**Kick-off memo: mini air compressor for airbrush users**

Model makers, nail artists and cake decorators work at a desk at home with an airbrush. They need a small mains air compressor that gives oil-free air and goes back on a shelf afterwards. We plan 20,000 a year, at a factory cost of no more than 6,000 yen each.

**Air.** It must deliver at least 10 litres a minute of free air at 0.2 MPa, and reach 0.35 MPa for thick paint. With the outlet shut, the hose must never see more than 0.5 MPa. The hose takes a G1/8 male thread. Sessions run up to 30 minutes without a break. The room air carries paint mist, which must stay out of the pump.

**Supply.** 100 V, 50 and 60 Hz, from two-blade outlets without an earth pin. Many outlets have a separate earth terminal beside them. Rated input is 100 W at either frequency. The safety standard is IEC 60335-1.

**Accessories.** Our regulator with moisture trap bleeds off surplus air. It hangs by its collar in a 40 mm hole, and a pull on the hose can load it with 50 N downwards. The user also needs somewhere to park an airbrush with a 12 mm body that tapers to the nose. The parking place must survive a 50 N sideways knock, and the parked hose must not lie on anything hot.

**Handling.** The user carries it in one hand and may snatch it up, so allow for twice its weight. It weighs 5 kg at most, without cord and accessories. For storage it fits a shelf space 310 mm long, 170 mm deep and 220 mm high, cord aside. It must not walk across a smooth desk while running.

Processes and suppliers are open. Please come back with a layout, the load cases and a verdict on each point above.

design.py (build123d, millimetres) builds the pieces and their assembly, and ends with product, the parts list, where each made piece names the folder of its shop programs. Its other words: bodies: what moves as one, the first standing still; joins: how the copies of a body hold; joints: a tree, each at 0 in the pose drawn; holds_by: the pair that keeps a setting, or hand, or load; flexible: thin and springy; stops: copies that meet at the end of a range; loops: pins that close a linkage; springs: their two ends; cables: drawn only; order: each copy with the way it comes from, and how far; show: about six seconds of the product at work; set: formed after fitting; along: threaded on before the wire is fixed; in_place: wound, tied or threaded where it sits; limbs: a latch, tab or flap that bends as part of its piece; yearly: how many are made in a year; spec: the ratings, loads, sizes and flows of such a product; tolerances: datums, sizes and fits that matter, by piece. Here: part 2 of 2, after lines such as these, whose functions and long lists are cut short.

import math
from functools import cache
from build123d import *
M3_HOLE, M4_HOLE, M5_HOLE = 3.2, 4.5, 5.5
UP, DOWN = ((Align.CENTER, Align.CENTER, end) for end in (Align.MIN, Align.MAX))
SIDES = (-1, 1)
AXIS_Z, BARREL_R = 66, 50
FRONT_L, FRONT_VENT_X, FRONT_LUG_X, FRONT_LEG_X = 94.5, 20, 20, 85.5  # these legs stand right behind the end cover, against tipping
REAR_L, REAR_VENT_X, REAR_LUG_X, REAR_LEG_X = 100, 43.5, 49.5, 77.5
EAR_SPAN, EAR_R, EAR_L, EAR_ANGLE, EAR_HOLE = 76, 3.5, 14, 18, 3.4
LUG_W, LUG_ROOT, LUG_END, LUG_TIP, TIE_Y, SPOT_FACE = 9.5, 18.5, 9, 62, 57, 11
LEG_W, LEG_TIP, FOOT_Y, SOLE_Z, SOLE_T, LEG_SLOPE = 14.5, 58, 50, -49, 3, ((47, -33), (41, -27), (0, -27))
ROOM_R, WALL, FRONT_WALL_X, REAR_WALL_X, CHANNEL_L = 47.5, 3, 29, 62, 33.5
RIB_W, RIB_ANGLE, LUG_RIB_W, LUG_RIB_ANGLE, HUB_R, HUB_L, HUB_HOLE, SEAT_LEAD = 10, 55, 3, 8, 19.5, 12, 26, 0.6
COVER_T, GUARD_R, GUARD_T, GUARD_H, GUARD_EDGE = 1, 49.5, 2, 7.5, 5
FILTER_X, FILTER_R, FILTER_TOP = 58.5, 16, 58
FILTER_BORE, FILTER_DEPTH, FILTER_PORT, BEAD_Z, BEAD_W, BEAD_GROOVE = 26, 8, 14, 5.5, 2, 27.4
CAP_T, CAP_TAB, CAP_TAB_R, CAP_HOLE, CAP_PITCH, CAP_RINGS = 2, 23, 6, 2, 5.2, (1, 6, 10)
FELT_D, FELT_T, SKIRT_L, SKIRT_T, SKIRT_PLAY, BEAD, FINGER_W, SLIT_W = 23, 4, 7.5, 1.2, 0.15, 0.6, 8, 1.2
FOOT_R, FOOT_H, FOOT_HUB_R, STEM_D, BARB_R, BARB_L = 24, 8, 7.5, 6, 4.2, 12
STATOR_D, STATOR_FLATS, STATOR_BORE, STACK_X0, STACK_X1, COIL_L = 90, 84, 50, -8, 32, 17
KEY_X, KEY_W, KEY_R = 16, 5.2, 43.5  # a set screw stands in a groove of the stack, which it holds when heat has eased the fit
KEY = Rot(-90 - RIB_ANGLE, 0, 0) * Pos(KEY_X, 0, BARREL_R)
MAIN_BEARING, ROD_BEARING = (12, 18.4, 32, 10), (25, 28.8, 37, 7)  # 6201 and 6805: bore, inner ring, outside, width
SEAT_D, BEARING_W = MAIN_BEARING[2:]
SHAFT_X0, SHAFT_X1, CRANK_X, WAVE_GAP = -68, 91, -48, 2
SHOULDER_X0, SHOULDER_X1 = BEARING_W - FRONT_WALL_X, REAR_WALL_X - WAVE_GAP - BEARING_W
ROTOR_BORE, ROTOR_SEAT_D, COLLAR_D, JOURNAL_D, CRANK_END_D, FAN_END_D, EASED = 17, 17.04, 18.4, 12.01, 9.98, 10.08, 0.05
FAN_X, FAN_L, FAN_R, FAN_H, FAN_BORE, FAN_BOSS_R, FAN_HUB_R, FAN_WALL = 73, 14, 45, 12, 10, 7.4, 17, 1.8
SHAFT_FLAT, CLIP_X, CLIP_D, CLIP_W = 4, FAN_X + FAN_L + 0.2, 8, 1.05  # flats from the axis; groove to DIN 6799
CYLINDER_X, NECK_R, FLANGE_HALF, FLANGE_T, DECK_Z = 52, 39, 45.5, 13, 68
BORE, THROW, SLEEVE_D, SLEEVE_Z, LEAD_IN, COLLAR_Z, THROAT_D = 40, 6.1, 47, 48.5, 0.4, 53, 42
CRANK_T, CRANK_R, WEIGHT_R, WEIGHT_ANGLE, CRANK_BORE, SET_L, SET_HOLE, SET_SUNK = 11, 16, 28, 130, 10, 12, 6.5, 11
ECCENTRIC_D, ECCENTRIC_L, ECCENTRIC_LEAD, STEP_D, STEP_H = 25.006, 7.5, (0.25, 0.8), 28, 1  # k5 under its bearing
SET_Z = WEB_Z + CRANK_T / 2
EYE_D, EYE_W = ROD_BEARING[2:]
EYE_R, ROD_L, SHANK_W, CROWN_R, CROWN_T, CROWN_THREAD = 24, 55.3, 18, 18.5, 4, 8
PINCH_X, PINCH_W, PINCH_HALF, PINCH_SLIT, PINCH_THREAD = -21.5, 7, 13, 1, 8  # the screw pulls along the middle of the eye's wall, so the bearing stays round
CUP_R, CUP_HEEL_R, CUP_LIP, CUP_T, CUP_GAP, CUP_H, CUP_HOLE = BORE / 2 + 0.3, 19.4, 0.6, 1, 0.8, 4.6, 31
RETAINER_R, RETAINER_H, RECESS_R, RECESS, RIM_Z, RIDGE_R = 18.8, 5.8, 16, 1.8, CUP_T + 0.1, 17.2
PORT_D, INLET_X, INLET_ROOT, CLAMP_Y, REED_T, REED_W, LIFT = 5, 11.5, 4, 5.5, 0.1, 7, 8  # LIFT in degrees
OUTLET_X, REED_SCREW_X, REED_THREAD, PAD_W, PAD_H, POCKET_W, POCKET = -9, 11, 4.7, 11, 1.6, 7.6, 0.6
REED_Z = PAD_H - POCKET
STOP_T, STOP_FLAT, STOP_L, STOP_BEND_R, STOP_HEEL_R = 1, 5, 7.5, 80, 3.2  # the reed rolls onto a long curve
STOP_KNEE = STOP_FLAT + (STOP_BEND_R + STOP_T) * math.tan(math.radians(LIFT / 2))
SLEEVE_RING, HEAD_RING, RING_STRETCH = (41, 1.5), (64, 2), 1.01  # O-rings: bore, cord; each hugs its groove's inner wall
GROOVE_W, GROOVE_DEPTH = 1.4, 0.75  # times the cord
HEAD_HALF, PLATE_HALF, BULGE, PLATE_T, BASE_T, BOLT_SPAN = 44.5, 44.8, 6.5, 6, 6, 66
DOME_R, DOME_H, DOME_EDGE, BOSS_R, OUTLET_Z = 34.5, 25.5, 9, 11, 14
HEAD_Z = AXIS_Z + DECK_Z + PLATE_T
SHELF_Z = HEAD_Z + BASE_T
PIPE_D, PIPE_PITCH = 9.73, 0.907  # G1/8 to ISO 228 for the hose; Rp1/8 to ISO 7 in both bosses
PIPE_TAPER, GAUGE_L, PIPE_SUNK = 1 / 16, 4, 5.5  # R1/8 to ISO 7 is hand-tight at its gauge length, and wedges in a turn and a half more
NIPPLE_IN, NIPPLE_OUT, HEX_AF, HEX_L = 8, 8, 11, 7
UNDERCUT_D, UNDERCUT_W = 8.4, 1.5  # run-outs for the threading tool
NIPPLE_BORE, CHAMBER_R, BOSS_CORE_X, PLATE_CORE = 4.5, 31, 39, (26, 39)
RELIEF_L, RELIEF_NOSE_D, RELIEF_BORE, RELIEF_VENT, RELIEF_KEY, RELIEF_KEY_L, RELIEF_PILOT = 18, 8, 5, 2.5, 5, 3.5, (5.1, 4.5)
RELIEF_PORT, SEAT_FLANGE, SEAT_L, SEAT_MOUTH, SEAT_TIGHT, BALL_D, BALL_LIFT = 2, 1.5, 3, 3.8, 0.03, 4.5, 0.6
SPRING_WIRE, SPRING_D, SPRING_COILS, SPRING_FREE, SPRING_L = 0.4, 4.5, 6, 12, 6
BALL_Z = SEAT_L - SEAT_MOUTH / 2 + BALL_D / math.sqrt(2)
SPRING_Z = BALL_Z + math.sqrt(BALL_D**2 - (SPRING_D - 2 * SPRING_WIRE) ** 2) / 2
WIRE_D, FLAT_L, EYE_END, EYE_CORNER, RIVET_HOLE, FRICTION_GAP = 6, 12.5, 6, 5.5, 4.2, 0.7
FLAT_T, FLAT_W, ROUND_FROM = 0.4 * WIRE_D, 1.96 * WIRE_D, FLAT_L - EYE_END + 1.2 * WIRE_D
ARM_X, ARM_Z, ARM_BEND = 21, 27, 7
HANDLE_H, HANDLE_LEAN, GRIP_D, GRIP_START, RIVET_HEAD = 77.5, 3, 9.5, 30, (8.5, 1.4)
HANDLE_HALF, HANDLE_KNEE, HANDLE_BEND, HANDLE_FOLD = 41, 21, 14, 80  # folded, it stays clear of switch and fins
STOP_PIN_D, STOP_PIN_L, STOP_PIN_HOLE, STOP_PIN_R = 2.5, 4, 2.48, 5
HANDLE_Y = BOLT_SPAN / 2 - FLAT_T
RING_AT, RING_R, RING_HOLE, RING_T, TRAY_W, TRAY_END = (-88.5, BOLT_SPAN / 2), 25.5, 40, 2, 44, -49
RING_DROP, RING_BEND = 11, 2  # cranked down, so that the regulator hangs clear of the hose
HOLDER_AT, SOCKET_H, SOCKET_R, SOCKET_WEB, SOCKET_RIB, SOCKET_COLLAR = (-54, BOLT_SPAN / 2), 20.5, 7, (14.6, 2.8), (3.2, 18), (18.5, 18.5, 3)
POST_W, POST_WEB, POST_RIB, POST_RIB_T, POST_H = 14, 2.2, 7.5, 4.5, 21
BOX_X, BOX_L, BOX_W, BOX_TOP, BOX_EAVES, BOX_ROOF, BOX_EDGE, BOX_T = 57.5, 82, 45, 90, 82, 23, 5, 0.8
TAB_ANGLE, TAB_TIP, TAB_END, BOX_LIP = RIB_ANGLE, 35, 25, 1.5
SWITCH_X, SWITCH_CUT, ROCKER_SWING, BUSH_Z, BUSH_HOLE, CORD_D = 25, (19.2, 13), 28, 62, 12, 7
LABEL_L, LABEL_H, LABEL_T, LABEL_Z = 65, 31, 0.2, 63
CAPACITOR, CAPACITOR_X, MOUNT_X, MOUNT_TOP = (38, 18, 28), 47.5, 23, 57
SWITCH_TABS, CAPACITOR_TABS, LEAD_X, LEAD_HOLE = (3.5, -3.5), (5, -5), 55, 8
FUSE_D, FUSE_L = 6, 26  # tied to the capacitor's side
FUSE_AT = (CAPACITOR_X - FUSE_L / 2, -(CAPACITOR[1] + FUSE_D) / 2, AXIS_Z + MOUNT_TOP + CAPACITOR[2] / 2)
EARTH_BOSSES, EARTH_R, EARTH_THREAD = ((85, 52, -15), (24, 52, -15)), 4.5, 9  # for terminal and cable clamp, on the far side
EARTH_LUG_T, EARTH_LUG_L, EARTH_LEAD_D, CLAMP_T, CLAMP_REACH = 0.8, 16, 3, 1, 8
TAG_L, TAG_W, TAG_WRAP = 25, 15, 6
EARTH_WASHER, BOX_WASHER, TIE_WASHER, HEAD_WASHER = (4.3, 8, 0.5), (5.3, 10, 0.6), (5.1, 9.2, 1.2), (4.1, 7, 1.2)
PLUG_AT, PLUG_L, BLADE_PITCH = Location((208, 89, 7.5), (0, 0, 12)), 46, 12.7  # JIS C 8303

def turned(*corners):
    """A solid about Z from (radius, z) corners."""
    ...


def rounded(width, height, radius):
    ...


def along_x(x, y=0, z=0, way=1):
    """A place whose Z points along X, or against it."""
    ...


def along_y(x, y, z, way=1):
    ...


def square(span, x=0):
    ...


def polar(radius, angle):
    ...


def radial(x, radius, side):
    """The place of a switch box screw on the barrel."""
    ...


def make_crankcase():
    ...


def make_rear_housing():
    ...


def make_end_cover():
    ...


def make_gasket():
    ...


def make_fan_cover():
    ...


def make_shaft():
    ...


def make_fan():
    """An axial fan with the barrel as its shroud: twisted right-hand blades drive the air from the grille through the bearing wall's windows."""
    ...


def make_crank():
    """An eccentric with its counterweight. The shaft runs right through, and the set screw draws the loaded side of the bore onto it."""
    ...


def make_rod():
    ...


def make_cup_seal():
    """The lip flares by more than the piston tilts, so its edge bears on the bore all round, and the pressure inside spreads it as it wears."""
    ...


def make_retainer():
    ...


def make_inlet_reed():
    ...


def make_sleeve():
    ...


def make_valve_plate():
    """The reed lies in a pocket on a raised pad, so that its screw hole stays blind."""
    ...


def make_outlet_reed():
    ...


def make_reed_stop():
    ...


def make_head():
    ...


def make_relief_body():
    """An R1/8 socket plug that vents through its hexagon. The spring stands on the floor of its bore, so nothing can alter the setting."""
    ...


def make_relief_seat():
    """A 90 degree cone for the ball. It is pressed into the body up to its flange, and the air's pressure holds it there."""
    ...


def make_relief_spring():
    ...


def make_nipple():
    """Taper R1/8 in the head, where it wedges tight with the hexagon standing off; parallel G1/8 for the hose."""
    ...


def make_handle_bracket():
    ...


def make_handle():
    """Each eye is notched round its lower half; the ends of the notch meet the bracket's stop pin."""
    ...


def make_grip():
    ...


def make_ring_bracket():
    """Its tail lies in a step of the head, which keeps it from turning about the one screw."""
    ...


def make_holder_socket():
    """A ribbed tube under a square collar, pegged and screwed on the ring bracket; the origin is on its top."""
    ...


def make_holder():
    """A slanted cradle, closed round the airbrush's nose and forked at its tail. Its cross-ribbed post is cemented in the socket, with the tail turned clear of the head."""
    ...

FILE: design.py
def make_intake_cap():
    """Four pins hold the felt on the floor of the pocket. Two slit fingers snap into the filter boss, and let go over 45 degree ramps."""
    skirt, ramp = FILTER_BORE / 2 - SKIRT_PLAY, SKIRT_PLAY - BEAD_Z
    inside, tip = [(skirt, 0), (skirt - SKIRT_T, 0), (skirt - SKIRT_T + 0.1, -SKIRT_L)], (skirt - 0.1, -SKIRT_L)
    with BuildPart() as fingers:
        add(turned(*inside, tip, (skirt + BEAD, ramp - BEAD - 0.2), (skirt + BEAD, ramp - BEAD), (skirt, ramp)))
        Box(FINGER_W, 2 * FILTER_R, SKIRT_L, align=DOWN, mode=Mode.INTERSECT)
    with BuildPart() as part:
        with BuildSketch():
            lean = math.degrees(math.acos((FILTER_R - CAP_TAB_R) / (CAP_TAB - CAP_TAB_R)))
            upper, lower = (Vector(polar(FILTER_R, 180 + side * lean)) for side in SIDES)
            tips = [Vector(polar(CAP_TAB_R, 180 + side * lean)) + (CAP_TAB_R - CAP_TAB, 0) for side in SIDES]
            with BuildLine():
                ThreePointArc(lower, (FILTER_R, 0), upper)
                Line(upper, tips[0])
                ThreePointArc(tips[0], (-CAP_TAB, 0), tips[1])
                Line(tips[1], lower)
            make_face()
        extrude(amount=CAP_T)
        fillet(part.edges().group_by(Axis.Z)[-1], 0.6)
        add(turned(*inside, tip))
        Box(FINGER_W + 2 * SLIT_W, 2 * FILTER_R, SKIRT_L, align=DOWN, mode=Mode.SUBTRACT)
        add(fingers.part)
        with PolarLocations(1.5 * CAP_PITCH, 4, 45):
            Cone(0.9, 1, FILTER_DEPTH - FELT_T + 0.5, align=DOWN)
        for ring, count in enumerate(CAP_RINGS):
            with PolarLocations(ring * CAP_PITCH, count):
                Hole(CAP_HOLE / 2)
    return part.part


def make_filter():
    with BuildPart() as part:
        Cylinder(FELT_D / 2, FELT_T, align=UP)
    return part.part


def foot_room():
    with BuildPart() as room:
        with BuildSketch(Plane.XZ):
            with BuildLine():
                TangentArc((0, FOOT_H / 2), (FOOT_R - 1, 0), tangent=(1, 0))  # hollow underside
                Polyline((FOOT_R - 1, 0), (0, 0), (0, FOOT_H / 2))
            make_face()
        revolve()
    return room.part


def make_foot():
    """Suction cup, hub, and a barbed stem with a tail to pull it through the leg."""
    seat = AXIS_Z + SOLE_Z
    barb = seat + SOLE_T
    with BuildPart() as part:
        with BuildSketch(Plane.XZ) as section:
            with BuildLine():
                Polyline((0, 0), (FOOT_R, 0), (FOOT_R, 1.2))
                SagittaArc((FOOT_R, 1.2), (FOOT_HUB_R, FOOT_H), -0.5)
                Polyline((FOOT_HUB_R, FOOT_H), (FOOT_HUB_R - 0.5, seat), (STEM_D / 2, seat), (STEM_D / 2, barb), (BARB_R, barb))
                Polyline((BARB_R, barb), (BARB_R, barb + 1.5), (2.4, barb + 8), (2.2, barb + BARB_L), (0, barb + BARB_L), (0, 0))
            make_face()
            fillet(section.vertices().sort_by_distance((FOOT_HUB_R, FOOT_H, 0))[0], 3)
        revolve()
        add(foot_room(), mode=Mode.SUBTRACT)
    return part.part


@cache
def box_form(inset):
    """The drawn hood, standing on the barrel's curve, as a solid; inset 0 is its outside, BOX_T its inside."""
    half, roof, lean = BOX_W / 2 - inset, BOX_ROOF / 2, math.atan2(BOX_TOP - BOX_EAVES, (BOX_W - BOX_ROOF) / 2)
    gable = [(half, 30), (half, BOX_EAVES - inset * math.tan(math.pi / 4 - lean / 2)), (roof - inset * math.tan(lean / 2), BOX_TOP - inset)]
    with BuildPart() as part:
        with BuildSketch(Plane.YZ) as section:
            Polygon(*gable, *[(-y, z) for y, z in gable[::-1]])
            fillet([v for v in section.vertices() if v.Y > BARREL_R], 6.5 - inset)
        extrude(amount=BOX_L / 2 - inset, both=True)
        fillet([e for e in part.edges() if abs(e.center().X) > 1 and e.center().Z > 31], BOX_EDGE - inset)
        Cylinder(BARREL_R + BOX_T - inset, 3 * BOX_L, rotation=(0, 90, 0))
        fillet([e for e in part.edges(Select.NEW) if abs(e.center().X) < BOX_L / 2 + 1 and e.center().Z > 30], 1.2 + inset)
    return part.part


def make_switch_box():
    lip_x, lip_y = BOX_L / 2 + BOX_LIP, BOX_W / 2 + BOX_LIP
    with BuildPart() as part:
        add(box_form(0))
        add(box_form(BOX_T), mode=Mode.SUBTRACT)
        with BuildSketch() as trim:
            Polygon((TAB_END, 0), (TAB_END, lip_y + 3), (0, TAB_TIP), (4 - lip_x, lip_y - 1), (4 - lip_x, 0))  # the tab ends beside the cover's ear
            fillet(trim.vertices().sort_by(Axis.Y)[-2:], 3)
            mirror(about=Plane.XZ)
            RectangleRounded(2 * lip_x, 2 * lip_y, BOX_EDGE + BOX_LIP)
        extrude(amount=BOX_TOP + 1, mode=Mode.INTERSECT)
        with Locations((SWITCH_X, 0, BOX_TOP)):
            Box(*SWITCH_CUT, 4, mode=Mode.SUBTRACT)
        with Locations(along_x(BOX_L / 2, 0, BUSH_Z)):
            Hole(BUSH_HOLE / 2, 2)
        with Locations(*[radial(0, BARREL_R, side) for side in SIDES]):
            Hole(M5_HOLE / 2, 2)
    return part.part


def make_label():
    with BuildPart() as part:
        extrude(rounded(LABEL_L, LABEL_H, 1), LABEL_T)
    return part.part


# Bought parts


def make_ring(bore, outside, width):
    return turned((bore / 2, 0), (outside / 2, 0), (outside / 2, width), (bore / 2, width))


def make_screw(d, length, head_d, head_h, key=0, crown=0.4):
    """With a hexagon socket for the key, or else a cross recess."""
    with BuildPart() as part:
        Cylinder(head_d / 2, head_h, align=UP)
        fillet(part.edges().sort_by(Axis.Z)[-1], crown)
        Cylinder(d / 2, length, align=DOWN)
        with BuildSketch(Plane.XY.offset(head_h)):
            if key:
                RegularPolygon(key / 2, 6, major_radius=False)
            else:
                Rectangle(0.9 * d, 0.2 * d)
                Rectangle(0.2 * d, 0.9 * d)
        extrude(amount=-0.55 * head_h, mode=Mode.SUBTRACT)
    return part.part


def make_set_screw(d, length, socket):
    with BuildPart() as part:
        Cylinder(d / 2, length, align=DOWN)
        chamfer(part.edges().sort_by(Axis.Z)[0], d / 10)
        with BuildSketch():
            RegularPolygon(d / 4, 6, major_radius=False)
        extrude(amount=-socket, mode=Mode.SUBTRACT)
    return part.part


def make_ball():
    with BuildPart() as part:
        Sphere(BALL_D / 2)
    return part.part


def make_rivet():
    """As set: its hollow end is rolled over to a fixed height, so that the shank stays free."""
    (head_d, head_h), grip = RIVET_HEAD, 2 * FLAT_T + FRICTION_GAP
    with BuildPart() as part:
        with BuildSketch(Plane.XZ):
            with BuildLine():
                TangentArc((0, head_h), (head_d / 2, 0.3), tangent=(1, 0))
                Polyline((head_d / 2, 0.3), (head_d / 2, 0), (2, 0), (2, -grip), (3.4, -grip))
                ThreePointArc((3.4, -grip), (2.4, -grip - 0.9), (1.4, -grip))
                Polyline((1.4, -grip), (1.4, 0.5 - grip), (0, 1 - grip), (0, head_h))
            make_face()
        revolve()
    return part.part


def make_stop_pin():
    with BuildPart() as part:
        Cylinder(STOP_PIN_D / 2, STOP_PIN_L, align=UP)
        chamfer(part.edges().filter_by(GeomType.CIRCLE), STOP_PIN_D / 10)
    return part.part


def make_o_ring(bore, cord):
    with BuildPart() as part:
        Torus((bore + cord) / 2, cord / 2)
    return part.part


def make_clip():
    with BuildPart() as part:
        with BuildSketch():
            Circle(8)
            Circle(CLIP_D / 2, mode=Mode.SUBTRACT)
            Polygon((0, -3.4), (9, -3.4), (9, 3.4), (0, 3.4), mode=Mode.SUBTRACT)
        extrude(amount=1)
    return part.part


def make_wave_washer():
    with BuildPart() as part:
        with BuildSketch(Plane.XZ):
            with BuildLine():
                for lift in (0, 0.4):
                    Spline(*[(x, lift + z) for x, z in ((-16, 0), (0, WAVE_GAP - 0.2), (16, 0))], tangents=((1, 0), (1, 0)))
                for x in (-16, 16):
                    Line((x, 0), (x, 0.4))
            make_face()
        extrude(amount=17, both=True)
        add(Pos(0, 0, -1) * make_ring(26.5, 31.5, 5), mode=Mode.INTERSECT)
    return part.part

def make_stator():
    with BuildPart() as part:
        add(Pos(0, 0, STACK_X0 - COIL_L) * make_ring(STATOR_BORE + 4, STATOR_D - 8, STACK_X1 - STACK_X0 + 2 * COIL_L))
        fillet(part.edges().filter_by(GeomType.CIRCLE), 5)
        add(Pos(0, 0, STACK_X0) * make_ring(STATOR_BORE, STATOR_D, STACK_X1 - STACK_X0))
        Box(STATOR_FLATS, 2 * STATOR_D, 2 * STATOR_D, mode=Mode.INTERSECT)
        with PolarLocations(KEY_R + 1, 1, 90 - RIB_ANGLE):
            Box(2, KEY_W, STATOR_D, mode=Mode.SUBTRACT)
    return part.part


def make_rotor():
    with BuildPart() as part:
        add(Pos(0, 0, STACK_X0) * make_ring(ROTOR_BORE, STATOR_BORE - 0.7, STACK_X1 - STACK_X0))
        add(Pos(0, 0, STACK_X0 - 6) * make_ring(32, STATOR_BORE - 2, STACK_X1 - STACK_X0 + 12))
    return part.part


def make_switch():
    with BuildPart() as part:
        extrude(rounded(21, 15, 1), 2)
        Box(*SWITCH_CUT, 11, align=DOWN)
        with BuildSketch(Plane.XZ):  # snap tabs
            reach = SWITCH_CUT[0] / 2
            Polygon((-reach - 0.5, -BOX_T), (-reach, -6), (reach, -6), (reach + 0.5, -BOX_T))
        extrude(amount=3, both=True)
        with Locations((0, 0, 2)):
            Box(15.4, 10.4, 7, align=DOWN, mode=Mode.SUBTRACT)
        with Locations(*[(x, 0, -11) for x in SWITCH_TABS]):
            Box(0.8, 4.8, 6, align=DOWN)
    return part.part


def make_rocker():
    with BuildPart() as part:
        with BuildSketch(Plane.XZ):
            with BuildLine():
                ThreePointArc((-7, 2.2), (-1.5, 3), (3.6, 6.3))
                ThreePointArc((3.6, 6.3), (7, 2.2), (7.3, 0))
                Polyline((7.3, 0), (0, -1.5), (-6.6, -3), (-7, 2.2))
            make_face()
        extrude(amount=5, both=True)
    return part.part


def make_capacitor():
    """A potted film capacitor; the origin is under the hole of its ear."""
    length, width, height = CAPACITOR
    middle = CAPACITOR_X - MOUNT_X
    with BuildPart() as part:
        with BuildSketch(), Locations((2, 0)):
            SlotOverall(13, 9)
        extrude(amount=2)
        Hole(2.2)
        with BuildSketch(), Locations((middle, 0)):
            RectangleRounded(length, width, 1.5)
        extrude(amount=height)
        with Locations(*[(middle + length / 2 + 2, y, 5) for y in CAPACITOR_TABS]):
            Box(6, 0.8, 4.8)
    return part.part

def make_fuse():
    with BuildPart() as part:
        Cylinder(FUSE_D / 2, FUSE_L, align=UP)
        fillet(part.edges().filter_by(GeomType.CIRCLE), 1.5)
    return part.part


def make_cable_tie():
    """Round fuse and capacitor; the origin is on the fuse's axis."""
    with BuildSketch() as bundle:
        Circle(FUSE_D / 2)
        with Locations((0, -FUSE_AT[1])):
            Rectangle(CAPACITOR[2], CAPACITOR[1])
        make_hull()
    with BuildPart() as part:
        extrude(offset(bundle.sketch, 1, mode=Mode.PRIVATE) - bundle.sketch, 1.25, both=True)
    return part.part


def make_earth_lug():
    """A ring terminal, with its crimp along +Y."""
    with BuildPart() as part:
        Cylinder(4, EARTH_LUG_T, align=UP)
        Box(3, 9, EARTH_LUG_T, align=(Align.CENTER, Align.MIN, Align.MIN))
        with Locations(along_y(0, EARTH_LUG_L, 1.8)):
            Cylinder(2, 9, align=DOWN)
        Hole(2.15)
    return part.part


def make_earth_tag():
    """A printed flag, folded round the crimp of a ring terminal, whose origin it shares."""
    with BuildPart() as part:
        add(along_y(0, EARTH_LUG_L - TAG_WRAP, 1.8) * make_ring(4, 4 + 2 * LABEL_T, TAG_WRAP))
        with Locations((-2 - LABEL_T / 2, EARTH_LUG_L - TAG_WRAP, 1.8)):
            Box(TAG_L, TAG_W, 2 * LABEL_T, align=(Align.MAX, Align.MIN, Align.CENTER))
    return part.part


def make_cable_clamp():
    """A P-clip, with its loop along Y."""
    loop = EARTH_LEAD_D / 2 + CLAMP_T
    with BuildPart() as part:
        with BuildSketch(Plane.XZ):
            Polygon((-EARTH_R, 0), (CLAMP_REACH, 0), (CLAMP_REACH, 2 * CLAMP_T), (-EARTH_R, 2 * CLAMP_T))
            with Locations((CLAMP_REACH, loop)):
                Circle(loop)
                Circle(EARTH_LEAD_D / 2, mode=Mode.SUBTRACT)
        extrude(amount=EARTH_R, both=True)
        Hole(2.15)
    return part.part


def make_strain_relief():
    r = BUSH_HOLE / 2
    return turned((CORD_D / 2, -6), (r - 0.5, -6), (r + 0.6, -BOX_T), (r, -BOX_T), (r, 0), (8, 0), (8, 2), (6, 3), (5.5, 5), (CORD_D / 2, 5))


def make_grommet():
    r = LEAD_HOLE / 2
    return turned((2.8, -5.5), (r + 1, -5.5), (r + 1, -4), (r, -4), (r, 0), (r + 1.5, 0), (r + 1.5, 1.5), (2.8, 1.5))


def make_plug():
    """The cord enters at the origin."""
    with BuildPart() as part:
        for x, width, height in ((14, 19, 15), (22, 16, 13), (36, 25, 15), (PLUG_L, 25, 15)):
            with BuildSketch(Plane.YZ.offset(x)):
                RectangleRounded(width, height, 3)
        loft(ruled=True)
        with Locations(along_x(0)):
            Cylinder(4.5, 14, align=UP)
        for rib in range(4):
            with BuildSketch(Plane.YZ.offset(3.5 * rib)):
                RectangleRounded(11 + rib, 10 + rib, 3)
            extrude(amount=2)
    return part.part


def make_plug_blade():
    with BuildPart() as part:
        Box(6.3, 1.5, 16, align=UP)
        fillet(part.edges().filter_by(Axis.Y).group_by(Axis.Z)[-1], 2)
        with Locations(along_y(0, 0, 11.7)):
            Hole(1.5)
    return part.part


# Places in the product
MOTOR = Pos(0, 0, AXIS_Z)
CYLINDER = Pos(-CYLINDER_X, 0, 0)
EYE_Z = AXIS_Z + THROW
CROWN_Z = EYE_Z + ROD_L
INLET_Z = CROWN_Z + RETAINER_H - RECESS
OUTLET_REED = CYLINDER * Pos(REED_SCREW_X, 0, HEAD_Z + REED_Z)
BIG_END = along_x(-CYLINDER_X - EYE_W / 2, 0, EYE_Z)
PIVOT = (BOLT_SPAN / 2 - CYLINDER_X + ARM_X, 0, SHELF_Z + FLAT_T / 2 + ARM_Z)
HANDLE = Location(PIVOT, (0, HANDLE_LEAN, 0))
SWITCH_AT = (BOX_X + SWITCH_X, 0, AXIS_Z + BOX_TOP)
BUSH_AT = (BOX_X + BOX_L / 2, 0, AXIS_Z + BUSH_Z)
RELIEF = CYLINDER * along_x(HEAD_HALF - RELIEF_L, 0, HEAD_Z + OUTLET_Z)
RELIEF_BALL, RELIEF_SPRING = (RELIEF * Pos(0, 0, z) for z in (BALL_Z, SPRING_Z))
RING_Z = SHELF_Z - RING_DROP
HOLDER = CYLINDER * Pos(*HOLDER_AT, RING_Z + SOCKET_H)
EARTH, EARTH_CLAMP = (MOTOR * along_y(*boss) * Rot(Z=90) for boss in EARTH_BOSSES)
EARTH_LUG = EARTH * Pos(0, 0, EARTH_WASHER[2])
EARTH_END = Location((62, 84, 0.2 + LABEL_T), (0, 0, 90))
NIPPLE_X = PIPE_SUNK - HEAD_HALF - CYLINDER_X

if __name__ == "__main__":
    inner, outer = make_ring(*MAIN_BEARING[:2], BEARING_W), make_ring(MAIN_BEARING[1] + 0.1, SEAT_D, BEARING_W)
    bearing_places = [along_x(x, 0, AXIS_Z) for x in (-FRONT_WALL_X, SHOULDER_X1)]
    cover_screw, bracket, foot = make_screw(3, 8, 5.6, 2.4, crown=1.3), make_handle_bracket(), make_foot()
    head_places = [Pos(x, y, SHELF_Z + lift) for (x, y), lift in zip(square(BOLT_SPAN, -CYLINDER_X), (0, 0, FLAT_T, FLAT_T))]
    tie_places = [along_x(REAR_LUG_X + LUG_W / 2, side * TIE_Y, AXIS_Z) for side in SIDES]
    tab_places = [MOTOR * radial(BOX_X, BARREL_R + BOX_T, side) for side in SIDES]
    assembly = Compound(children=[
        MOTOR * Rot(Z=180) * make_crankcase(),  # Crankcase-1
        MOTOR * make_rear_housing(),  # Rear housing-1
        along_x(0, 0, AXIS_Z) * make_stator(),  # Stator-1
        MOTOR * KEY * Pos(0, 0, KEY_R + 6 - BARREL_R) * make_set_screw(5, 6, 2.3),  # Stator screw-1
        along_x(0, 0, AXIS_Z) * make_rotor(),  # Rotor-1
        MOTOR * Rot(X=180) * make_shaft(),  # Shaft-1
        *[place * inner for place in bearing_places],  # Main bearing inner
        *[place * outer for place in bearing_places],  # Main bearing outer
        along_x(REAR_WALL_X + 0.1, 0, AXIS_Z, -1) * make_wave_washer(),  # Wave washer-1
        *[place * make_ring(*TIE_WASHER) for place in tie_places],  # Tie washer
        *[place * Pos(0, 0, TIE_WASHER[2]) * make_screw(5, 80, 9.5, 3.7, crown=2) for place in tie_places],  # Tie screw
        along_x(FAN_X, 0, AXIS_Z) * make_fan(),  # Fan-1
        along_x(CLIP_X, 0, AXIS_Z) * make_clip(),  # Fan clip-1
        along_x(REAR_L, 0, AXIS_Z) * make_fan_cover(),  # Fan cover-1
        along_x(-FRONT_L, 0, AXIS_Z) * make_gasket(),  # Gasket-1
        along_x(-FRONT_L, 0, AXIS_Z, -1) * make_end_cover(),  # End cover-1
        *[along_x(x, y, AXIS_Z + z, way) * cover_screw for x, way in ((REAR_L + GUARD_T, 1), (-FRONT_L - COVER_T, -1)) for y, z in square(EAR_SPAN)],  # Cover screw
        along_x(CRANK_X, 0, AXIS_Z, -1) * make_crank(),  # Crank-1
        Location((CRANK_X - SET_Z, 0, AXIS_Z - SHAFT_FLAT - SET_L), (180, 0, 0)) * make_set_screw(6, SET_L, 4.5),  # Set screw-1
        BIG_END * make_ring(*ROD_BEARING[:2], EYE_W),  # Rod bearing inner-1
        BIG_END * make_ring(ROD_BEARING[1] + 0.1, EYE_D, EYE_W),  # Rod bearing outer-1
        along_x(-CYLINDER_X, 0, EYE_Z, -1) * make_rod(),  # Piston rod-1
        along_y(-CYLINDER_X, PINCH_HALF, EYE_Z + PINCH_X) * make_screw(3, 20, 5.5, 3, 2.5),  # Pinch screw-1
        CYLINDER * Pos(0, 0, CROWN_Z) * make_cup_seal(),  # Cup seal-1
        CYLINDER * Pos(0, 0, CROWN_Z) * make_retainer(),  # Retainer-1
        CYLINDER * Pos(0, 0, INLET_Z) * make_inlet_reed(),  # Inlet reed-1
        *[CYLINDER * Pos(0, side * CLAMP_Y, INLET_Z + REED_T) * make_screw(3, 10, 5.7, 1.65, 2, 1.4) for side in SIDES],  # Retainer screw
        CYLINDER * Pos(0, 0, AXIS_Z + SLEEVE_Z) * make_sleeve(),  # Cylinder sleeve-1
        CYLINDER * Pos(0, 0, AXIS_Z + DECK_Z) * make_valve_plate(),  # Valve plate-1
        CYLINDER * Pos(0, 0, AXIS_Z + DECK_Z + GROOVE_DEPTH * SLEEVE_RING[1] / 2) * make_o_ring(*SLEEVE_RING),  # Sleeve O-ring-1
        CYLINDER * Pos(0, 0, HEAD_Z - GROOVE_DEPTH * HEAD_RING[1] / 2) * make_o_ring(*HEAD_RING),  # Head O-ring-1
        OUTLET_REED * make_outlet_reed(),  # Outlet reed-1
        OUTLET_REED * Pos(0, 0, REED_T) * make_reed_stop(),  # Reed stop-1
        OUTLET_REED * Pos(0, 0, REED_T + STOP_T) * make_screw(3, 5, 5.6, 2.4, crown=1.3),  # Reed screw-1
        CYLINDER * Pos(0, 0, HEAD_Z) * make_head(),  # Head-1
        RELIEF_BALL * make_ball(),  # Relief ball-1
        RELIEF_SPRING * make_relief_spring(),  # Relief spring-1
        RELIEF * make_relief_body(),  # Relief body-1
        RELIEF * make_relief_seat(),  # Relief seat-1
        along_x(NIPPLE_X, 0, HEAD_Z + OUTLET_Z, -1) * Rot(Z=30) * make_nipple(),  # Nipple-1
        *[place * make_ring(*HEAD_WASHER) for place in head_places],  # Head washer
        *[place * Pos(0, 0, HEAD_WASHER[2]) * make_screw(4, 25, 7, 4, 3) for place in head_places],  # Head screw
        *[CYLINDER * Pos(BOLT_SPAN / 2, side * BOLT_SPAN / 2, SHELF_Z + FLAT_T / 2) * bracket for side in SIDES],  # Handle bracket
        HANDLE * make_handle(),  # Handle-1
        HANDLE * make_grip(),  # Grip-1
        *[Pos(PIVOT) * along_y(0, side * (BOLT_SPAN + FLAT_T) / 2, -STOP_PIN_R, -side) * make_stop_pin() for side in SIDES],  # Stop pin
        *[Pos(PIVOT) * along_y(0, side * (HANDLE_Y - FLAT_T / 2), 0, -side) * make_ring(4.3, 9, 0.5) for side in SIDES],  # Friction washer
        *[Pos(PIVOT) * along_y(0, side * (BOLT_SPAN + FLAT_T) / 2, 0, side) * make_rivet() for side in SIDES],  # Rivet
        CYLINDER * Pos(0, 0, RING_Z - RING_T) * make_ring_bracket(),  # Ring bracket-1
        HOLDER * make_holder_socket(),  # Holder socket-1
        HOLDER * Rot(Z=90) * make_holder(),  # Airbrush holder-1
        CYLINDER * Location((*HOLDER_AT, RING_Z - RING_T), (180, 0, 0)) * make_screw(2.9, 9.5, 5.5, 2.4, crown=1),  # Holder screw-1
        along_y(-FILTER_X, FILTER_DEPTH - FILTER_TOP, AXIS_Z, -1) * make_filter(),  # Filter-1
        along_y(-FILTER_X, -FILTER_TOP, AXIS_Z, -1) * make_intake_cap(),  # Intake cap-1
        *[Pos(x, side * FOOT_Y, 0) * foot for x in (-FRONT_LEG_X, REAR_LEG_X) for side in SIDES],  # Suction foot
        MOTOR * Pos(BOX_X, 0, 0) * make_switch_box(),  # Switch box-1
        *[place * make_ring(*BOX_WASHER) for place in tab_places],  # Box washer
        *[place * Pos(0, 0, BOX_WASHER[2]) * make_screw(5, 8, 9.5, 3.7, crown=2) for place in tab_places],  # Box screw
        along_y(BOX_X, -BOX_W / 2, AXIS_Z + LABEL_Z, -1) * make_label(),  # Label-1
        Pos(SWITCH_AT) * make_switch(),  # Switch-1
        Pos(SWITCH_AT) * make_rocker(),  # Switch rocker-1
        MOTOR * Pos(MOUNT_X, 0, MOUNT_TOP) * make_capacitor(),  # Capacitor-1
        MOTOR * Pos(MOUNT_X, 0, MOUNT_TOP + 2) * make_screw(4, 10, 8, 3.1, crown=1.6),  # Capacitor screw-1
        MOTOR * Pos(LEAD_X, 0, BARREL_R) * make_grommet(),  # Grommet-1
        along_x(*BUSH_AT) * make_strain_relief(),  # Strain relief-1
        along_x(*FUSE_AT) * make_fuse(),  # Fuse-1
        along_x(CAPACITOR_X, *FUSE_AT[1:]) * make_cable_tie(),  # Cable tie-1
        EARTH * make_ring(*EARTH_WASHER),  # Earth washer-1
        *[place * make_earth_lug() for place in (EARTH_LUG, EARTH_END)],  # Earth lug
        EARTH_END * make_earth_tag(),  # Earth tag-1
        EARTH_LUG * Pos(0, 0, EARTH_LUG_T) * make_screw(4, 8, 8, 3.1, crown=1.6),  # Earth screw-1
        EARTH_CLAMP * make_cable_clamp(),  # Cable clamp-1
        EARTH_CLAMP * Pos(0, 0, 2 * CLAMP_T) * make_screw(4, 8, 8, 3.1, crown=1.6),  # Clamp screw-1
        PLUG_AT * make_plug(),  # Plug-1
        *[PLUG_AT * along_x(PLUG_L, side * BLADE_PITCH / 2) * make_plug_blade() for side in SIDES],  # Plug blade
    ])


def lead(d, finish, *points):
    """A cable on the frame through the points."""
    ways = [Vector(points[min(i + 1, len(points) - 1)]) - Vector(points[max(i - 1, 0)]) for i in range(len(points))]
    return {"d": d, "finish": finish, "through": [["frame", point, list(way.normalized())] for point, way in zip(points, ways)]}

def hank():
    points = []
    for inset, z in ((3, 18), (9, 13), (0, 11), (15, 6), (5, 3.6)):
        points += [(165 - 0.6 * inset, 48, z), (161 - inset, -18, z), (145 - inset / 2, inset - 57, z), (122 + inset / 2, inset - 57, z), (113 + inset, -25, z),
                   (144 + 0.6 * inset, 52, z), (146 + 0.6 * inset, 105, z), (161, 136 - inset, z), (174 - 0.6 * inset, 100, z)]
    return points


def copies(name, *numbers):
    return [f"{name}-{n}" for n in numbers]


def put(names, way, travel):
    return {"put": [names] if isinstance(names, str) else names, "from": way, "travel": travel}


def pivot_steps(n, outside, inside):
    return [{"group": f"bracket {n}", "steps": [{"put": [f"Handle bracket-{n}"]}, put(f"Stop pin-{n}", inside, 10)]},
            put(f"@bracket {n}", outside, 15), put(f"Friction washer-{n}", inside, 15), put(f"Rivet-{n}", outside, 15)]


LEFT, RIGHT, NEAR, FAR, BELOW, ABOVE = [-1, 0, 0], [1, 0, 0], [0, -1, 0], [0, 1, 0], [0, 0, -1], [0, 0, 1]
CORD_END = (BUSH_AT[0] - 8, 0, BUSH_AT[2])
SWITCH_IN, SWITCH_OUT = ((SWITCH_AT[0] + x, 0, SWITCH_AT[2] - 17) for x in SWITCH_TABS)
NEUTRAL_TAB, AUX_TAB = ((CAPACITOR_X + CAPACITOR[0] / 2 + 5, y, AXIS_Z + MOUNT_TOP + 5) for y in CAPACITOR_TABS)
COIL_END = STACK_X1 + COIL_L
HANDLE_ENDS = [side * HANDLE_FOLD - HANDLE_LEAN for side in SIDES]
FUSE_IN = tuple(Vector(FUSE_AT) + (FUSE_L, 0, 0))


def earth_lead():
    """From the terminal, slack to the clamp, and through twelve turns on the floor to the free end: 2.3 m, longer than the cord."""
    start, end = (tuple((lug * Pos(0, EARTH_LUG_L, 1.8)).position) for lug in (EARTH_LUG, EARTH_END))
    clamped = [tuple((EARTH_CLAMP * Pos(CLAMP_REACH, y, EARTH_LEAD_D / 2 + CLAMP_T)).position) for y in (-12, -5, 5, 12)]
    coil = [(40 + x, 125 + y, 1.5 + n / 9) for n in range(71) for x, y in [polar(25.5 + 3 * (n // 6 % 4), 180 - 60 * n)]]
    return [start, (52, 56, 42), *clamped, (2, 70, 20), (6, 98, 2), *coil, (28, 88, 2), end]


def to_stator(dx, y):
    return [(LEAD_X + 7, 2 * y, AXIS_Z + 54), (LEAD_X + dx, y, AXIS_Z + 51.5), (LEAD_X + dx, y, AXIS_Z + 43), (COIL_END, 3 * y, AXIS_Z + 35)]


product = {
    "name": "Oil-free airbrush compressor",
    "yearly": 20000,
    "pieces": {
        # The black finish of the castings is a powder coat
        "Crankcase": {"folder": "crankcase", "material": "aluminium A380", "finish": "black paint"},
        "Rear housing": {"folder": "rear_housing", "material": "aluminium A380", "finish": "black paint"},
        "Head": {"folder": "head", "material": "aluminium A380", "finish": "black paint",
                 "threads": [{"male": False, "d": PIPE_D, "pitch": PIPE_PITCH, "from": [side * HEAD_HALF, 0, OUTLET_Z], "to": [side * CHAMBER_R, 0, OUTLET_Z]} for side in SIDES]},

        "Valve plate": {"folder": "valve_plate", "material": "aluminium A380", "finish": "black paint"},
        "Piston rod": {"folder": "piston_rod", "material": "aluminium A380", "finish": "aluminium"},
        "Retainer": {"folder": "retainer", "material": "aluminium A380", "finish": "aluminium"},
        "Cylinder sleeve": {"folder": "cylinder_sleeve", "material": "aluminium 6061-T6", "finish": "grey anodised aluminium"},
        "Cup seal": {"folder": "cup_seal", "material": "PTFE", "finish": "brown plastic", "flexible": True},  # ordered with 25% carbon and graphite filler
        "Shaft": {"folder": "shaft", "material": "steel C45", "finish": "steel"},
        "Crank": {"folder": "crank", "material": "sintered steel", "finish": "steel"},
        "Inlet reed": {"folder": "inlet_reed", "material": "stainless spring steel 301", "finish": "stainless steel", "flexible": True},
        "Outlet reed": {"folder": "outlet_reed", "material": "stainless spring steel 301", "finish": "stainless steel", "flexible": True},
        "Reed stop": {"folder": "reed_stop", "material": "stainless steel 304", "finish": "stainless steel"},
        "Nipple": {"folder": "nipple", "material": "brass C360", "finish": "nickel",
                   "threads": [{"male": True, "d": PIPE_D, "pitch": PIPE_PITCH, "from": [0, 0, z], "to": [0, 0, z + length - UNDERCUT_W]} for z, length in ((0, NIPPLE_IN), (NIPPLE_IN + HEX_L + UNDERCUT_W, NIPPLE_OUT))]},
        "Relief body": {"folder": "relief_body", "material": "brass C360", "finish": "brass",
                        "threads": [{"male": True, "d": PIPE_D, "pitch": PIPE_PITCH, "from": [0, 0, RELIEF_L - PIPE_SUNK], "to": [0, 0, RELIEF_L]}]},
        "Relief seat": {"folder": "relief_seat", "material": "brass C360", "finish": "brass"},
        "Relief spring": {"folder": "relief_spring", "material": "stainless steel 304", "finish": "stainless steel"},
        "End cover": {"folder": "end_cover", "material": "steel DC01", "finish": "nickel"},
        "Gasket": {"folder": "gasket", "material": "foam", "finish": "black rubber"},  # closed-cell EPDM
        "Fan": {"folder": "fan", "material": "PA6-GF30", "finish": "white plastic"},
        "Fan cover": {"folder": "fan_cover", "material": "PC-ABS V0", "finish": "black plastic"},
        "Intake cap": {"folder": "intake_cap", "material": "PP", "finish": "black plastic"},
        "Filter": {"folder": "filter", "material": "felt", "finish": "dark grey felt"},
        "Suction foot": {"folder": "suction_foot", "material": "rubber NBR", "finish": "black rubber"},
        "Handle": {"folder": "handle", "material": "cold-heading steel C10C", "finish": "nickel"},
        "Handle bracket": {"folder": "handle_bracket", "material": "cold-heading steel C10C", "finish": "nickel"},
        "Grip": {"folder": "grip", "material": "PVC", "finish": "black plastic"},
        "Ring bracket": {"folder": "ring_bracket", "material": "structural steel S355", "finish": "nickel"},
        "Holder socket": {"folder": "holder_socket", "material": "ABS", "finish": "black plastic"},
        "Airbrush holder": {"folder": "airbrush_holder", "material": "ABS", "finish": "black plastic"},
        "Switch box": {"folder": "switch_box", "material": "steel DC01", "finish": "nickel"},
        "Label": {"folder": "label", "material": "PET", "finish": "#b4bcc4 plastic"},
        "Stator": {"bought": "stator of a frameless 4-pole capacitor induction motor 100 V 100 W, 90 x 40 with two flats and a groove, with thermal cut-out 130 C", "material": "steel", "finish": "copper", "grams": 1600},
        "Rotor": {"bought": "cage rotor 49.3 x 40, bore 17, sold with the stator", "material": "steel", "finish": "steel", "grams": 500},
        "Main bearing inner": {"bought": "BEARING 6201"},  # sealed and greased for life
        "Main bearing outer": {"bought": "BEARING 6201"},
        "Rod bearing inner": {"bought": "BEARING 6805 with C3 play", "material": "steel", "finish": "steel"},  # sealed and greased for life
        "Rod bearing outer": {"bought": "BEARING 6805 with C3 play", "material": "steel", "finish": "steel"},
        "Wave washer": {"bought": "bearing preload wave washer 26.5 x 31.5 x 0.4, 3 high when free", "material": "spring steel", "finish": "blackened steel", "flexible": True},
        "Fan clip": {"bought": "DIN6799 8"},
        "Tie screw": {"bought": "long pan head screw DIN 7985, M5 x 80", "material": "steel", "finish": "blackened steel",  # class 4.8, tightened to 1.5 N m
                      "threads": [{"male": True, "d": 5, "pitch": 0.8, "from": [0, 0, -55], "to": [0, 0, -80]}]},
        "Tie washer": {"bought": "lock washer DIN 127, 5.1 x 9.2 x 1.2", "material": "steel", "finish": "blackened steel"},
        "Head screw": {"bought": "ISO4762 M4x25 with locking patch", "finish": "blackened steel"},
        "Head washer": {"bought": "lock washer DIN 7980, 4.1 x 7 x 1.2", "material": "steel", "finish": "blackened steel"},
        "Cover screw": {"bought": "ISO7045 M3x8 with locking patch"},
        "Box screw": {"bought": "ISO7045 M5x8"},
        "Box washer": {"bought": "toothed washer DIN 6798, 5.3 x 10 x 0.6", "material": "steel", "finish": "zinc steel"},
        "Earth screw": {"bought": "ISO7045 M4x8"},
        "Earth washer": {"bought": "toothed washer DIN 6798, 4.3 x 8 x 0.5", "material": "steel", "finish": "zinc steel"},
        "Earth lug": {"bought": "tinned ring terminal R1.25-4, crimped on the earth lead", "material": "copper", "finish": "nickel"},
        "Earth tag": {"bought": "flag label 25 x 15, printed: connect to earth before plugging in", "material": "PET", "finish": "white plastic"},
        "Cable clamp": {"bought": "nylon P-clip, cable clamp for 3 mm", "material": "PA6", "finish": "black plastic"},
        "Clamp screw": {"bought": "ISO7045 M4x8 with locking patch"},
        "Capacitor screw": {"bought": "ISO7045 M4x10 with locking patch"},
        "Reed screw": {"bought": "ISO7045 M3x5 with locking patch", "material": "stainless steel 304", "finish": "stainless steel"},
        "Retainer screw": {"bought": "ISO7380 M3x10 with locking and sealing patch", "material": "stainless steel 304", "finish": "stainless steel"},
        "Pinch screw": {"bought": "ISO4762 M3x20 with locking patch"},  # tightened to 0.5 N m
        "Set screw": {"bought": "ISO4026 M6x12 with locking patch"},
        "Stator screw": {"bought": "ISO4026 M5x6 with locking patch"},
        "Relief ball": {"bought": "BALL 4.5", "material": "stainless steel 304", "finish": "stainless steel"},
        "Holder screw": {"bought": "TAPPING 2.9x9.5"},
        "Rivet": {"bought": "semi-tubular truss head rivet 4 x 8", "material": "steel", "finish": "blackened steel", "set": True},
        "Stop pin": {"bought": "ISO2338 2.5x4"},
        "Friction washer": {"bought": "DIN137 M4"},
        "Sleeve O-ring": {"bought": "ORING 41x1.5", "material": "rubber FKM"},
        "Head O-ring": {"bought": "ORING 64x2", "material": "rubber FKM"},
        "Switch": {"bought": "snap-in rocker switch 21 x 15, 125 V 10 A", "material": "PA6 V0", "finish": "black plastic"},
        "Switch rocker": {"bought": "snap-in rocker switch 21 x 15, 125 V 10 A", "material": "PA6 V0", "finish": "black plastic"},
        "Capacitor": {"bought": "film run capacitor CBB61 10 uF 250 V, with ear", "material": "PBT-GF30 V0", "finish": "black plastic", "grams": 30},
        "Fuse": {"bought": "time-lag fuse 5 x 20, 250 V 3.15 A, with leads, in an insulating sleeve", "material": "glass", "finish": "black plastic", "grams": 2},
        "Cable tie": {"bought": "cable tie 2.5 x 140", "material": "PA6", "finish": "white plastic", "flexible": True},
        "Grommet": {"bought": "rubber grommet for an 8 mm hole", "material": "rubber", "finish": "black rubber"},
        "Strain relief": {"bought": "snap-in strain relief bush, cord clamp for 7 mm", "material": "PA6", "finish": "black plastic"},
        "Plug": {"bought": "two-blade mains plug 125 V 7 A, moulded on its cord", "material": "PVC", "finish": "black plastic"},
        "Plug blade": {"bought": "two-blade mains plug 125 V 7 A, moulded on its cord", "material": "brass", "finish": "nickel"},
    },
    "bodies": {
        "frame": ["Crankcase-1"],
        "rotor": ["Shaft-1", "Rotor-1", *copies("Main bearing inner", 1, 2), "Fan-1", "Fan clip-1", "Crank-1", "Set screw-1", "Rod bearing inner-1"],
        "piston": ["Piston rod-1", "Rod bearing outer-1", "Pinch screw-1", "Cup seal-1", "Retainer-1", "Inlet reed-1", *copies("Retainer screw", 1, 2)],
        "handle": ["Handle-1", "Grip-1"],
        "rocker": ["Switch rocker-1"],
        "ball": ["Relief ball-1"],
    },
    "joins": [
        ["Rotor-1", "Shaft-1", "press"],
        *[[ring, "Shaft-1", "press"] for ring in copies("Main bearing inner", 1, 2)],
        ["Stator-1", "Rear housing-1", "press"],
        ["Fan-1", "Shaft-1", "press"],
        ["Rod bearing outer-1", "Piston rod-1", "clamp"],
        ["Rod bearing inner-1", "Crank-1", "press"],
        ["Relief seat-1", "Relief body-1", "press"],
        *[[fitting, "Head-1", "glue"] for fitting in ("Nipple-1", "Relief body-1")],  # anaerobic thread sealant
        ["Gasket-1", "End cover-1", "glue"],
        *[[f"{name}-{n}", f"Handle bracket-{n}", how] for name, how in (("Stop pin", "press"), ("Rivet", "stake")) for n in (1, 2)],
        ["Grip-1", "Handle-1", "overmould"],
        ["Intake cap-1", "Crankcase-1", "snap"],
        *[[f"Suction foot-{n}", "Crankcase-1" if n < 3 else "Rear housing-1", "snap"] for n in (1, 2, 3, 4)],
        ["Switch-1", "Switch box-1", "snap"],
        ["Strain relief-1", "Switch box-1", "snap"],
        ["Label-1", "Switch box-1", "glue"],
        ["Earth tag-1", "Earth lug-2", "glue"],
        ["Airbrush holder-1", "Holder socket-1", "glue"],  # solvent cement for ABS
        *[["Cable tie-1", part, "tie"] for part in ("Capacitor-1", "Fuse-1")],
    ],
    "joints": [
        {"name": "motor", "type": "hinge", "on": "frame", "moves": "rotor", "at": [0, 0, AXIS_Z], "axis": RIGHT},
        {"name": "big end", "type": "hinge", "on": "rotor", "moves": "piston", "at": [-CYLINDER_X, 0, EYE_Z], "axis": RIGHT},
        {"name": "handle", "type": "hinge", "on": "frame", "moves": "handle", "at": PIVOT, "axis": FAR, "range": HANDLE_ENDS, "holds_by": ["Friction washer-1", "Handle-1"]},
        {"name": "switch", "type": "hinge", "on": "frame", "moves": "rocker", "at": SWITCH_AT, "axis": FAR, "range": [0, ROCKER_SWING], "holds_by": ["Switch-1", "Switch rocker-1"]},
        {"name": "relief", "type": "slide", "on": "frame", "moves": "ball", "at": RELIEF_BALL.position, "axis": RIGHT, "range": [0, BALL_LIFT], "holds_by": "load"},
    ],
    "stops": [
        *[{"joint": "handle", "at": end, "between": ["Handle-1", "Stop pin-1"]} for end in HANDLE_ENDS],
        {"joint": "relief", "at": 0, "between": ["Relief ball-1", "Relief seat-1"]},
    ],
    "loops": [{"between": ["frame", "piston"], "type": "slot", "at": [-CYLINDER_X, 0, CROWN_Z + CUP_H], "axis": RIGHT, "along": ABOVE}],
    "limbs": [  # the air bends each reed along its length
        *[{"name": name, "of": "Inlet reed-1", "box": [[x0, -4, -1], [x1, 4, 1]], "at": [side * INLET_ROOT - CYLINDER_X, 0, INLET_Z], "axis": [0, -side, 0], "range": [0, LIFT]}
          for name, side, x0, x1 in (("inlet left", -1, -RECESS_R, -INLET_ROOT), ("inlet right", 1, INLET_ROOT, RECESS_R))],
        {"name": "outlet", "of": "Outlet reed-1", "box": [[-25, -4, -1], [-STOP_KNEE, 4, 1]], "at": OUTLET_REED.position - (STOP_KNEE, 0, 0), "axis": FAR, "range": [0, LIFT]},
    ],
    "springs": [
        {"copy": "Wave washer-1", "from": ["frame", [REAR_WALL_X, 0, AXIS_Z + 14.5]], "to": ["frame", [REAR_WALL_X - WAVE_GAP, 14.5, AXIS_Z]]},
        {"copy": "Relief spring-1", "from": ["ball", RELIEF_SPRING.position], "to": ["frame", RELIEF_SPRING.position + (SPRING_L, 0, 0)]},
    ],
    "cables": [
        lead(CORD_D, "black plastic", CORD_END, (BUSH_AT[0] + 8, 0, BUSH_AT[2]), (117, 2, 121), (130, 8, 104), (145, 18, 73), (158, 24, 40), (162, 8, 23), *hank()[1:], (173, 62, 3.6), (188, 74, 6), tuple(PLUG_AT.position)),
        lead(2, "black plastic", CORD_END, (78, -12, AXIS_Z + 66), FUSE_IN),  # live core
        lead(2, "black plastic", FUSE_AT, (27, -13, AXIS_Z + 74), (35, -15, AXIS_Z + 78), (68, -14, AXIS_Z + 76), (84, -6, AXIS_Z + 69), SWITCH_IN),  # fused live
        lead(2, "white plastic", CORD_END, (82, 4, CORD_END[2]), NEUTRAL_TAB),  # neutral core
        lead(2, "black plastic", SWITCH_OUT, (76, 0, AXIS_Z + 58), *to_stator(-1.2, 0)),  # switched live, to the cut-out and both windings
        lead(2, "white plastic", NEUTRAL_TAB, (73, 4, AXIS_Z + 57), *to_stator(0.6, 1.1)),  # main winding
        lead(2, "red plastic", AUX_TAB, (73, -4, AXIS_Z + 57), *to_stator(0.6, -1.1)),  # auxiliary winding
        # The plug has no earth pin, so a lead of its own goes to the socket's earth terminal (class 0I)
        lead(EARTH_LEAD_D, "green and yellow plastic", *earth_lead()),
        lead(1.5, "black plastic", (140, 53, 1), (139.5, 53, 20), (155, 50, 23), (170.5, 47, 20), (170, 47, 1)),  # tie round the hank
    ],
    "order": [
        {"put": ["Crankcase-1"]},
        {"group": "rotor", "steps": [{"put": ["Shaft-1"]}, put("Rotor-1", LEFT, 115), put(["Main bearing inner-1", "Main bearing outer-1"], LEFT, 55), put(["Main bearing inner-2", "Main bearing outer-2"], RIGHT, 50)]},
        put("@rotor", RIGHT, 80),
        {"group": "rear", "steps": [{"put": ["Rear housing-1"]}, put("Grommet-1", ABOVE, 15), put("Stator-1", LEFT, 60), put("Stator screw-1", [0, *polar(1, -RIB_ANGLE)], 15), put("Wave washer-1", LEFT, 100)]},
        put("@rear", RIGHT, 125),  # by hand, and turned on the stack until the lugs are in line
        put(copies("Tie washer", 1, 2), RIGHT, 60),
        put(copies("Tie screw", 1, 2), RIGHT, 130),
        *[put(f"Earth {name}-1", FAR, 15) for name in ("washer", "lug", "screw")],
        put("Cable clamp-1", FAR, 15),
        put("Clamp screw-1", FAR, 15),
        put("Fan-1", RIGHT, 40),
        {"put": ["Fan clip-1"], "path": [[0, 0, 12], [30, 0, 0]]},
        put("Fan cover-1", RIGHT, 15),
        put(copies("Cover screw", 1, 2, 3, 4), RIGHT, 15),
        {"group": "rod", "steps": [{"put": ["Piston rod-1"]}, put("Pinch screw-1", FAR, 25)]},  # left slack, and tightened once the cup has centred the rod
        {"put": ["@rod"], "path": [[0, 0, -THROW - 13], [-65, 0, 0]]},
        {"group": "crank", "steps": [{"put": ["Crank-1"]}, put(["Rod bearing inner-1", "Rod bearing outer-1"], RIGHT, 15)]},
        put("@crank", LEFT, 55),  # slips onto the shaft and into the open eye
        {"put": ["Set screw-1"], "path": [[0, 0, -25], [-45, 0, 0]]},
        put("Cylinder sleeve-1", ABOVE, 30),
        *[put(name, ABOVE, 20) for name in ("Cup seal-1", "Retainer-1", "Inlet reed-1", copies("Retainer screw", 1, 2))],
        {"group": "valve", "steps": [{"put": ["Valve plate-1"]}, put("Sleeve O-ring-1", BELOW, 5), put(["Head O-ring-1", "Outlet reed-1"], ABOVE, 5), put("Reed stop-1", ABOVE, 5), put("Reed screw-1", ABOVE, 10)]},
        put("@valve", ABOVE, 10),
        put("Head-1", ABOVE, 10),
        put("Nipple-1", LEFT, 15),
        {"group": "relief valve", "steps": [{"put": ["Relief body-1"]}, *[put(f"Relief {name}-1", LEFT, 20) for name in ("spring", "ball", "seat")]]},
        put("@relief valve", RIGHT, 25),
        # The grip is moulded in place on the handle, not pushed on
        {"group": "handle", "steps": [{"put": ["Handle-1"]}, put("Grip-1", ABOVE, 60), *pivot_steps(1, NEAR, FAR), *pivot_steps(2, FAR, NEAR)]},
        put("@handle", ABOVE, 30),
        {"group": "holder", "steps": [{"put": ["Ring bracket-1"]}, put("Holder socket-1", ABOVE, 10), put("Holder screw-1", BELOW, 15)]},
        put("@holder", LEFT, 45),
        put(copies("Head washer", 1, 2, 3, 4), ABOVE, 30),
        put(copies("Head screw", 1, 2, 3, 4), ABOVE, 50),
        put("Airbrush holder-1", ABOVE, 20),
        {"group": "cover", "steps": [{"put": ["End cover-1"]}, put("Gasket-1", RIGHT, 10)]},
        put("@cover", LEFT, 10),
        put(copies("Cover screw", 5, 6, 7, 8), LEFT, 15),
        put("Filter-1", NEAR, 15),
        put("Intake cap-1", NEAR, 15),
        put("Capacitor-1", ABOVE, 15),
        put("Capacitor screw-1", ABOVE, 40),
        put("Fuse-1", NEAR, 15),
        {"put": ["Cable tie-1"], "in_place": "tied"},
        {"group": "box", "steps": [{"put": ["Switch box-1"]}, put(["Switch-1", "Switch rocker-1"], ABOVE, 25), put("Strain relief-1", RIGHT, 15), put("Label-1", NEAR, 15)]},
        put("@box", ABOVE, 55),
        *[put(f"Box {name}-{n}", [0, *polar(1, angle)], 15) for n, angle in ((1, 180 - TAB_ANGLE), (2, TAB_ANGLE)) for name in ("washer", "screw")],
        put(copies("Suction foot", 1, 2, 3, 4), BELOW, 20),
        put(["Plug-1", *copies("Plug blade", 1, 2)], ABOVE, 20),  # it comes on the cord, which is wired before the box is shut
        {"group": "earth end", "steps": [{"put": ["Earth lug-2"]}, put("Earth tag-1", LEFT, 20)]},
        put("@earth end", ABOVE, 20),
    ],
    "show": [
        {"move": {"switch": ROCKER_SWING}, "seconds": 0.4},
        *[{"move": {"motor": 360 * turn + angle, "inlet left": suction, "inlet right": suction, "outlet": delivery}, "seconds": 0.3, "steady": True}
          for turn in range(3) for angle, suction, delivery in ((90, LIFT, 0), (180, 0, 0), (270, 0, LIFT), (360, 0, 0))],
        {"move": {"switch": 0}, "seconds": 0.4},
        {"move": {"handle": HANDLE_ENDS[1]}, "seconds": 0.8},
        {"move": {"handle": 0}, "seconds": 0.8},
    ],
    "tolerances": {  # each press fit is all that holds its piece
        "Crank": {"features": [{"at": [THROW + ECCENTRIC_D / 2, 0, ECCENTRIC_L / 2], "size": "js5"}]},
        "Relief seat": {"features": [{"at": [(RELIEF_BORE + SEAT_TIGHT) / 2, 0, SEAT_L / 2], "size": "h7"}]},
    },
    "spec": {
        "volts": 100, "watts": 100, "grams": 4200,
        "mates": [["Nipple-1", "G1/8"]],
        "loads": [{"in": "Head-1", "bar": 4}, {"in": "Cylinder sleeve-1", "bar": 4}, {"on": "Grip-1", "newtons": 100, "way": ABOVE},
                  {"on": "Ring bracket-1", "newtons": 50, "way": BELOW, "at": (CYLINDER * Pos(*RING_AT, RING_Z)).position},
                  {"on": "Airbrush holder-1", "newtons": 50, "way": FAR, "at": HOLDER.position + (0, 0, POST_H)}],
        "flows": [{"of": "air", "bar": 4, "in": [-FILTER_X, -FILTER_TOP, AXIS_Z], "out": [NIPPLE_X - NIPPLE_IN - HEX_L - NIPPLE_OUT + 2, 0, HEAD_Z + OUTLET_Z],
                   "open": {"inlet left": LIFT, "inlet right": LIFT, "outlet": LIFT}, "shut": {"outlet": 0}, "bore": 3}],
    },
}
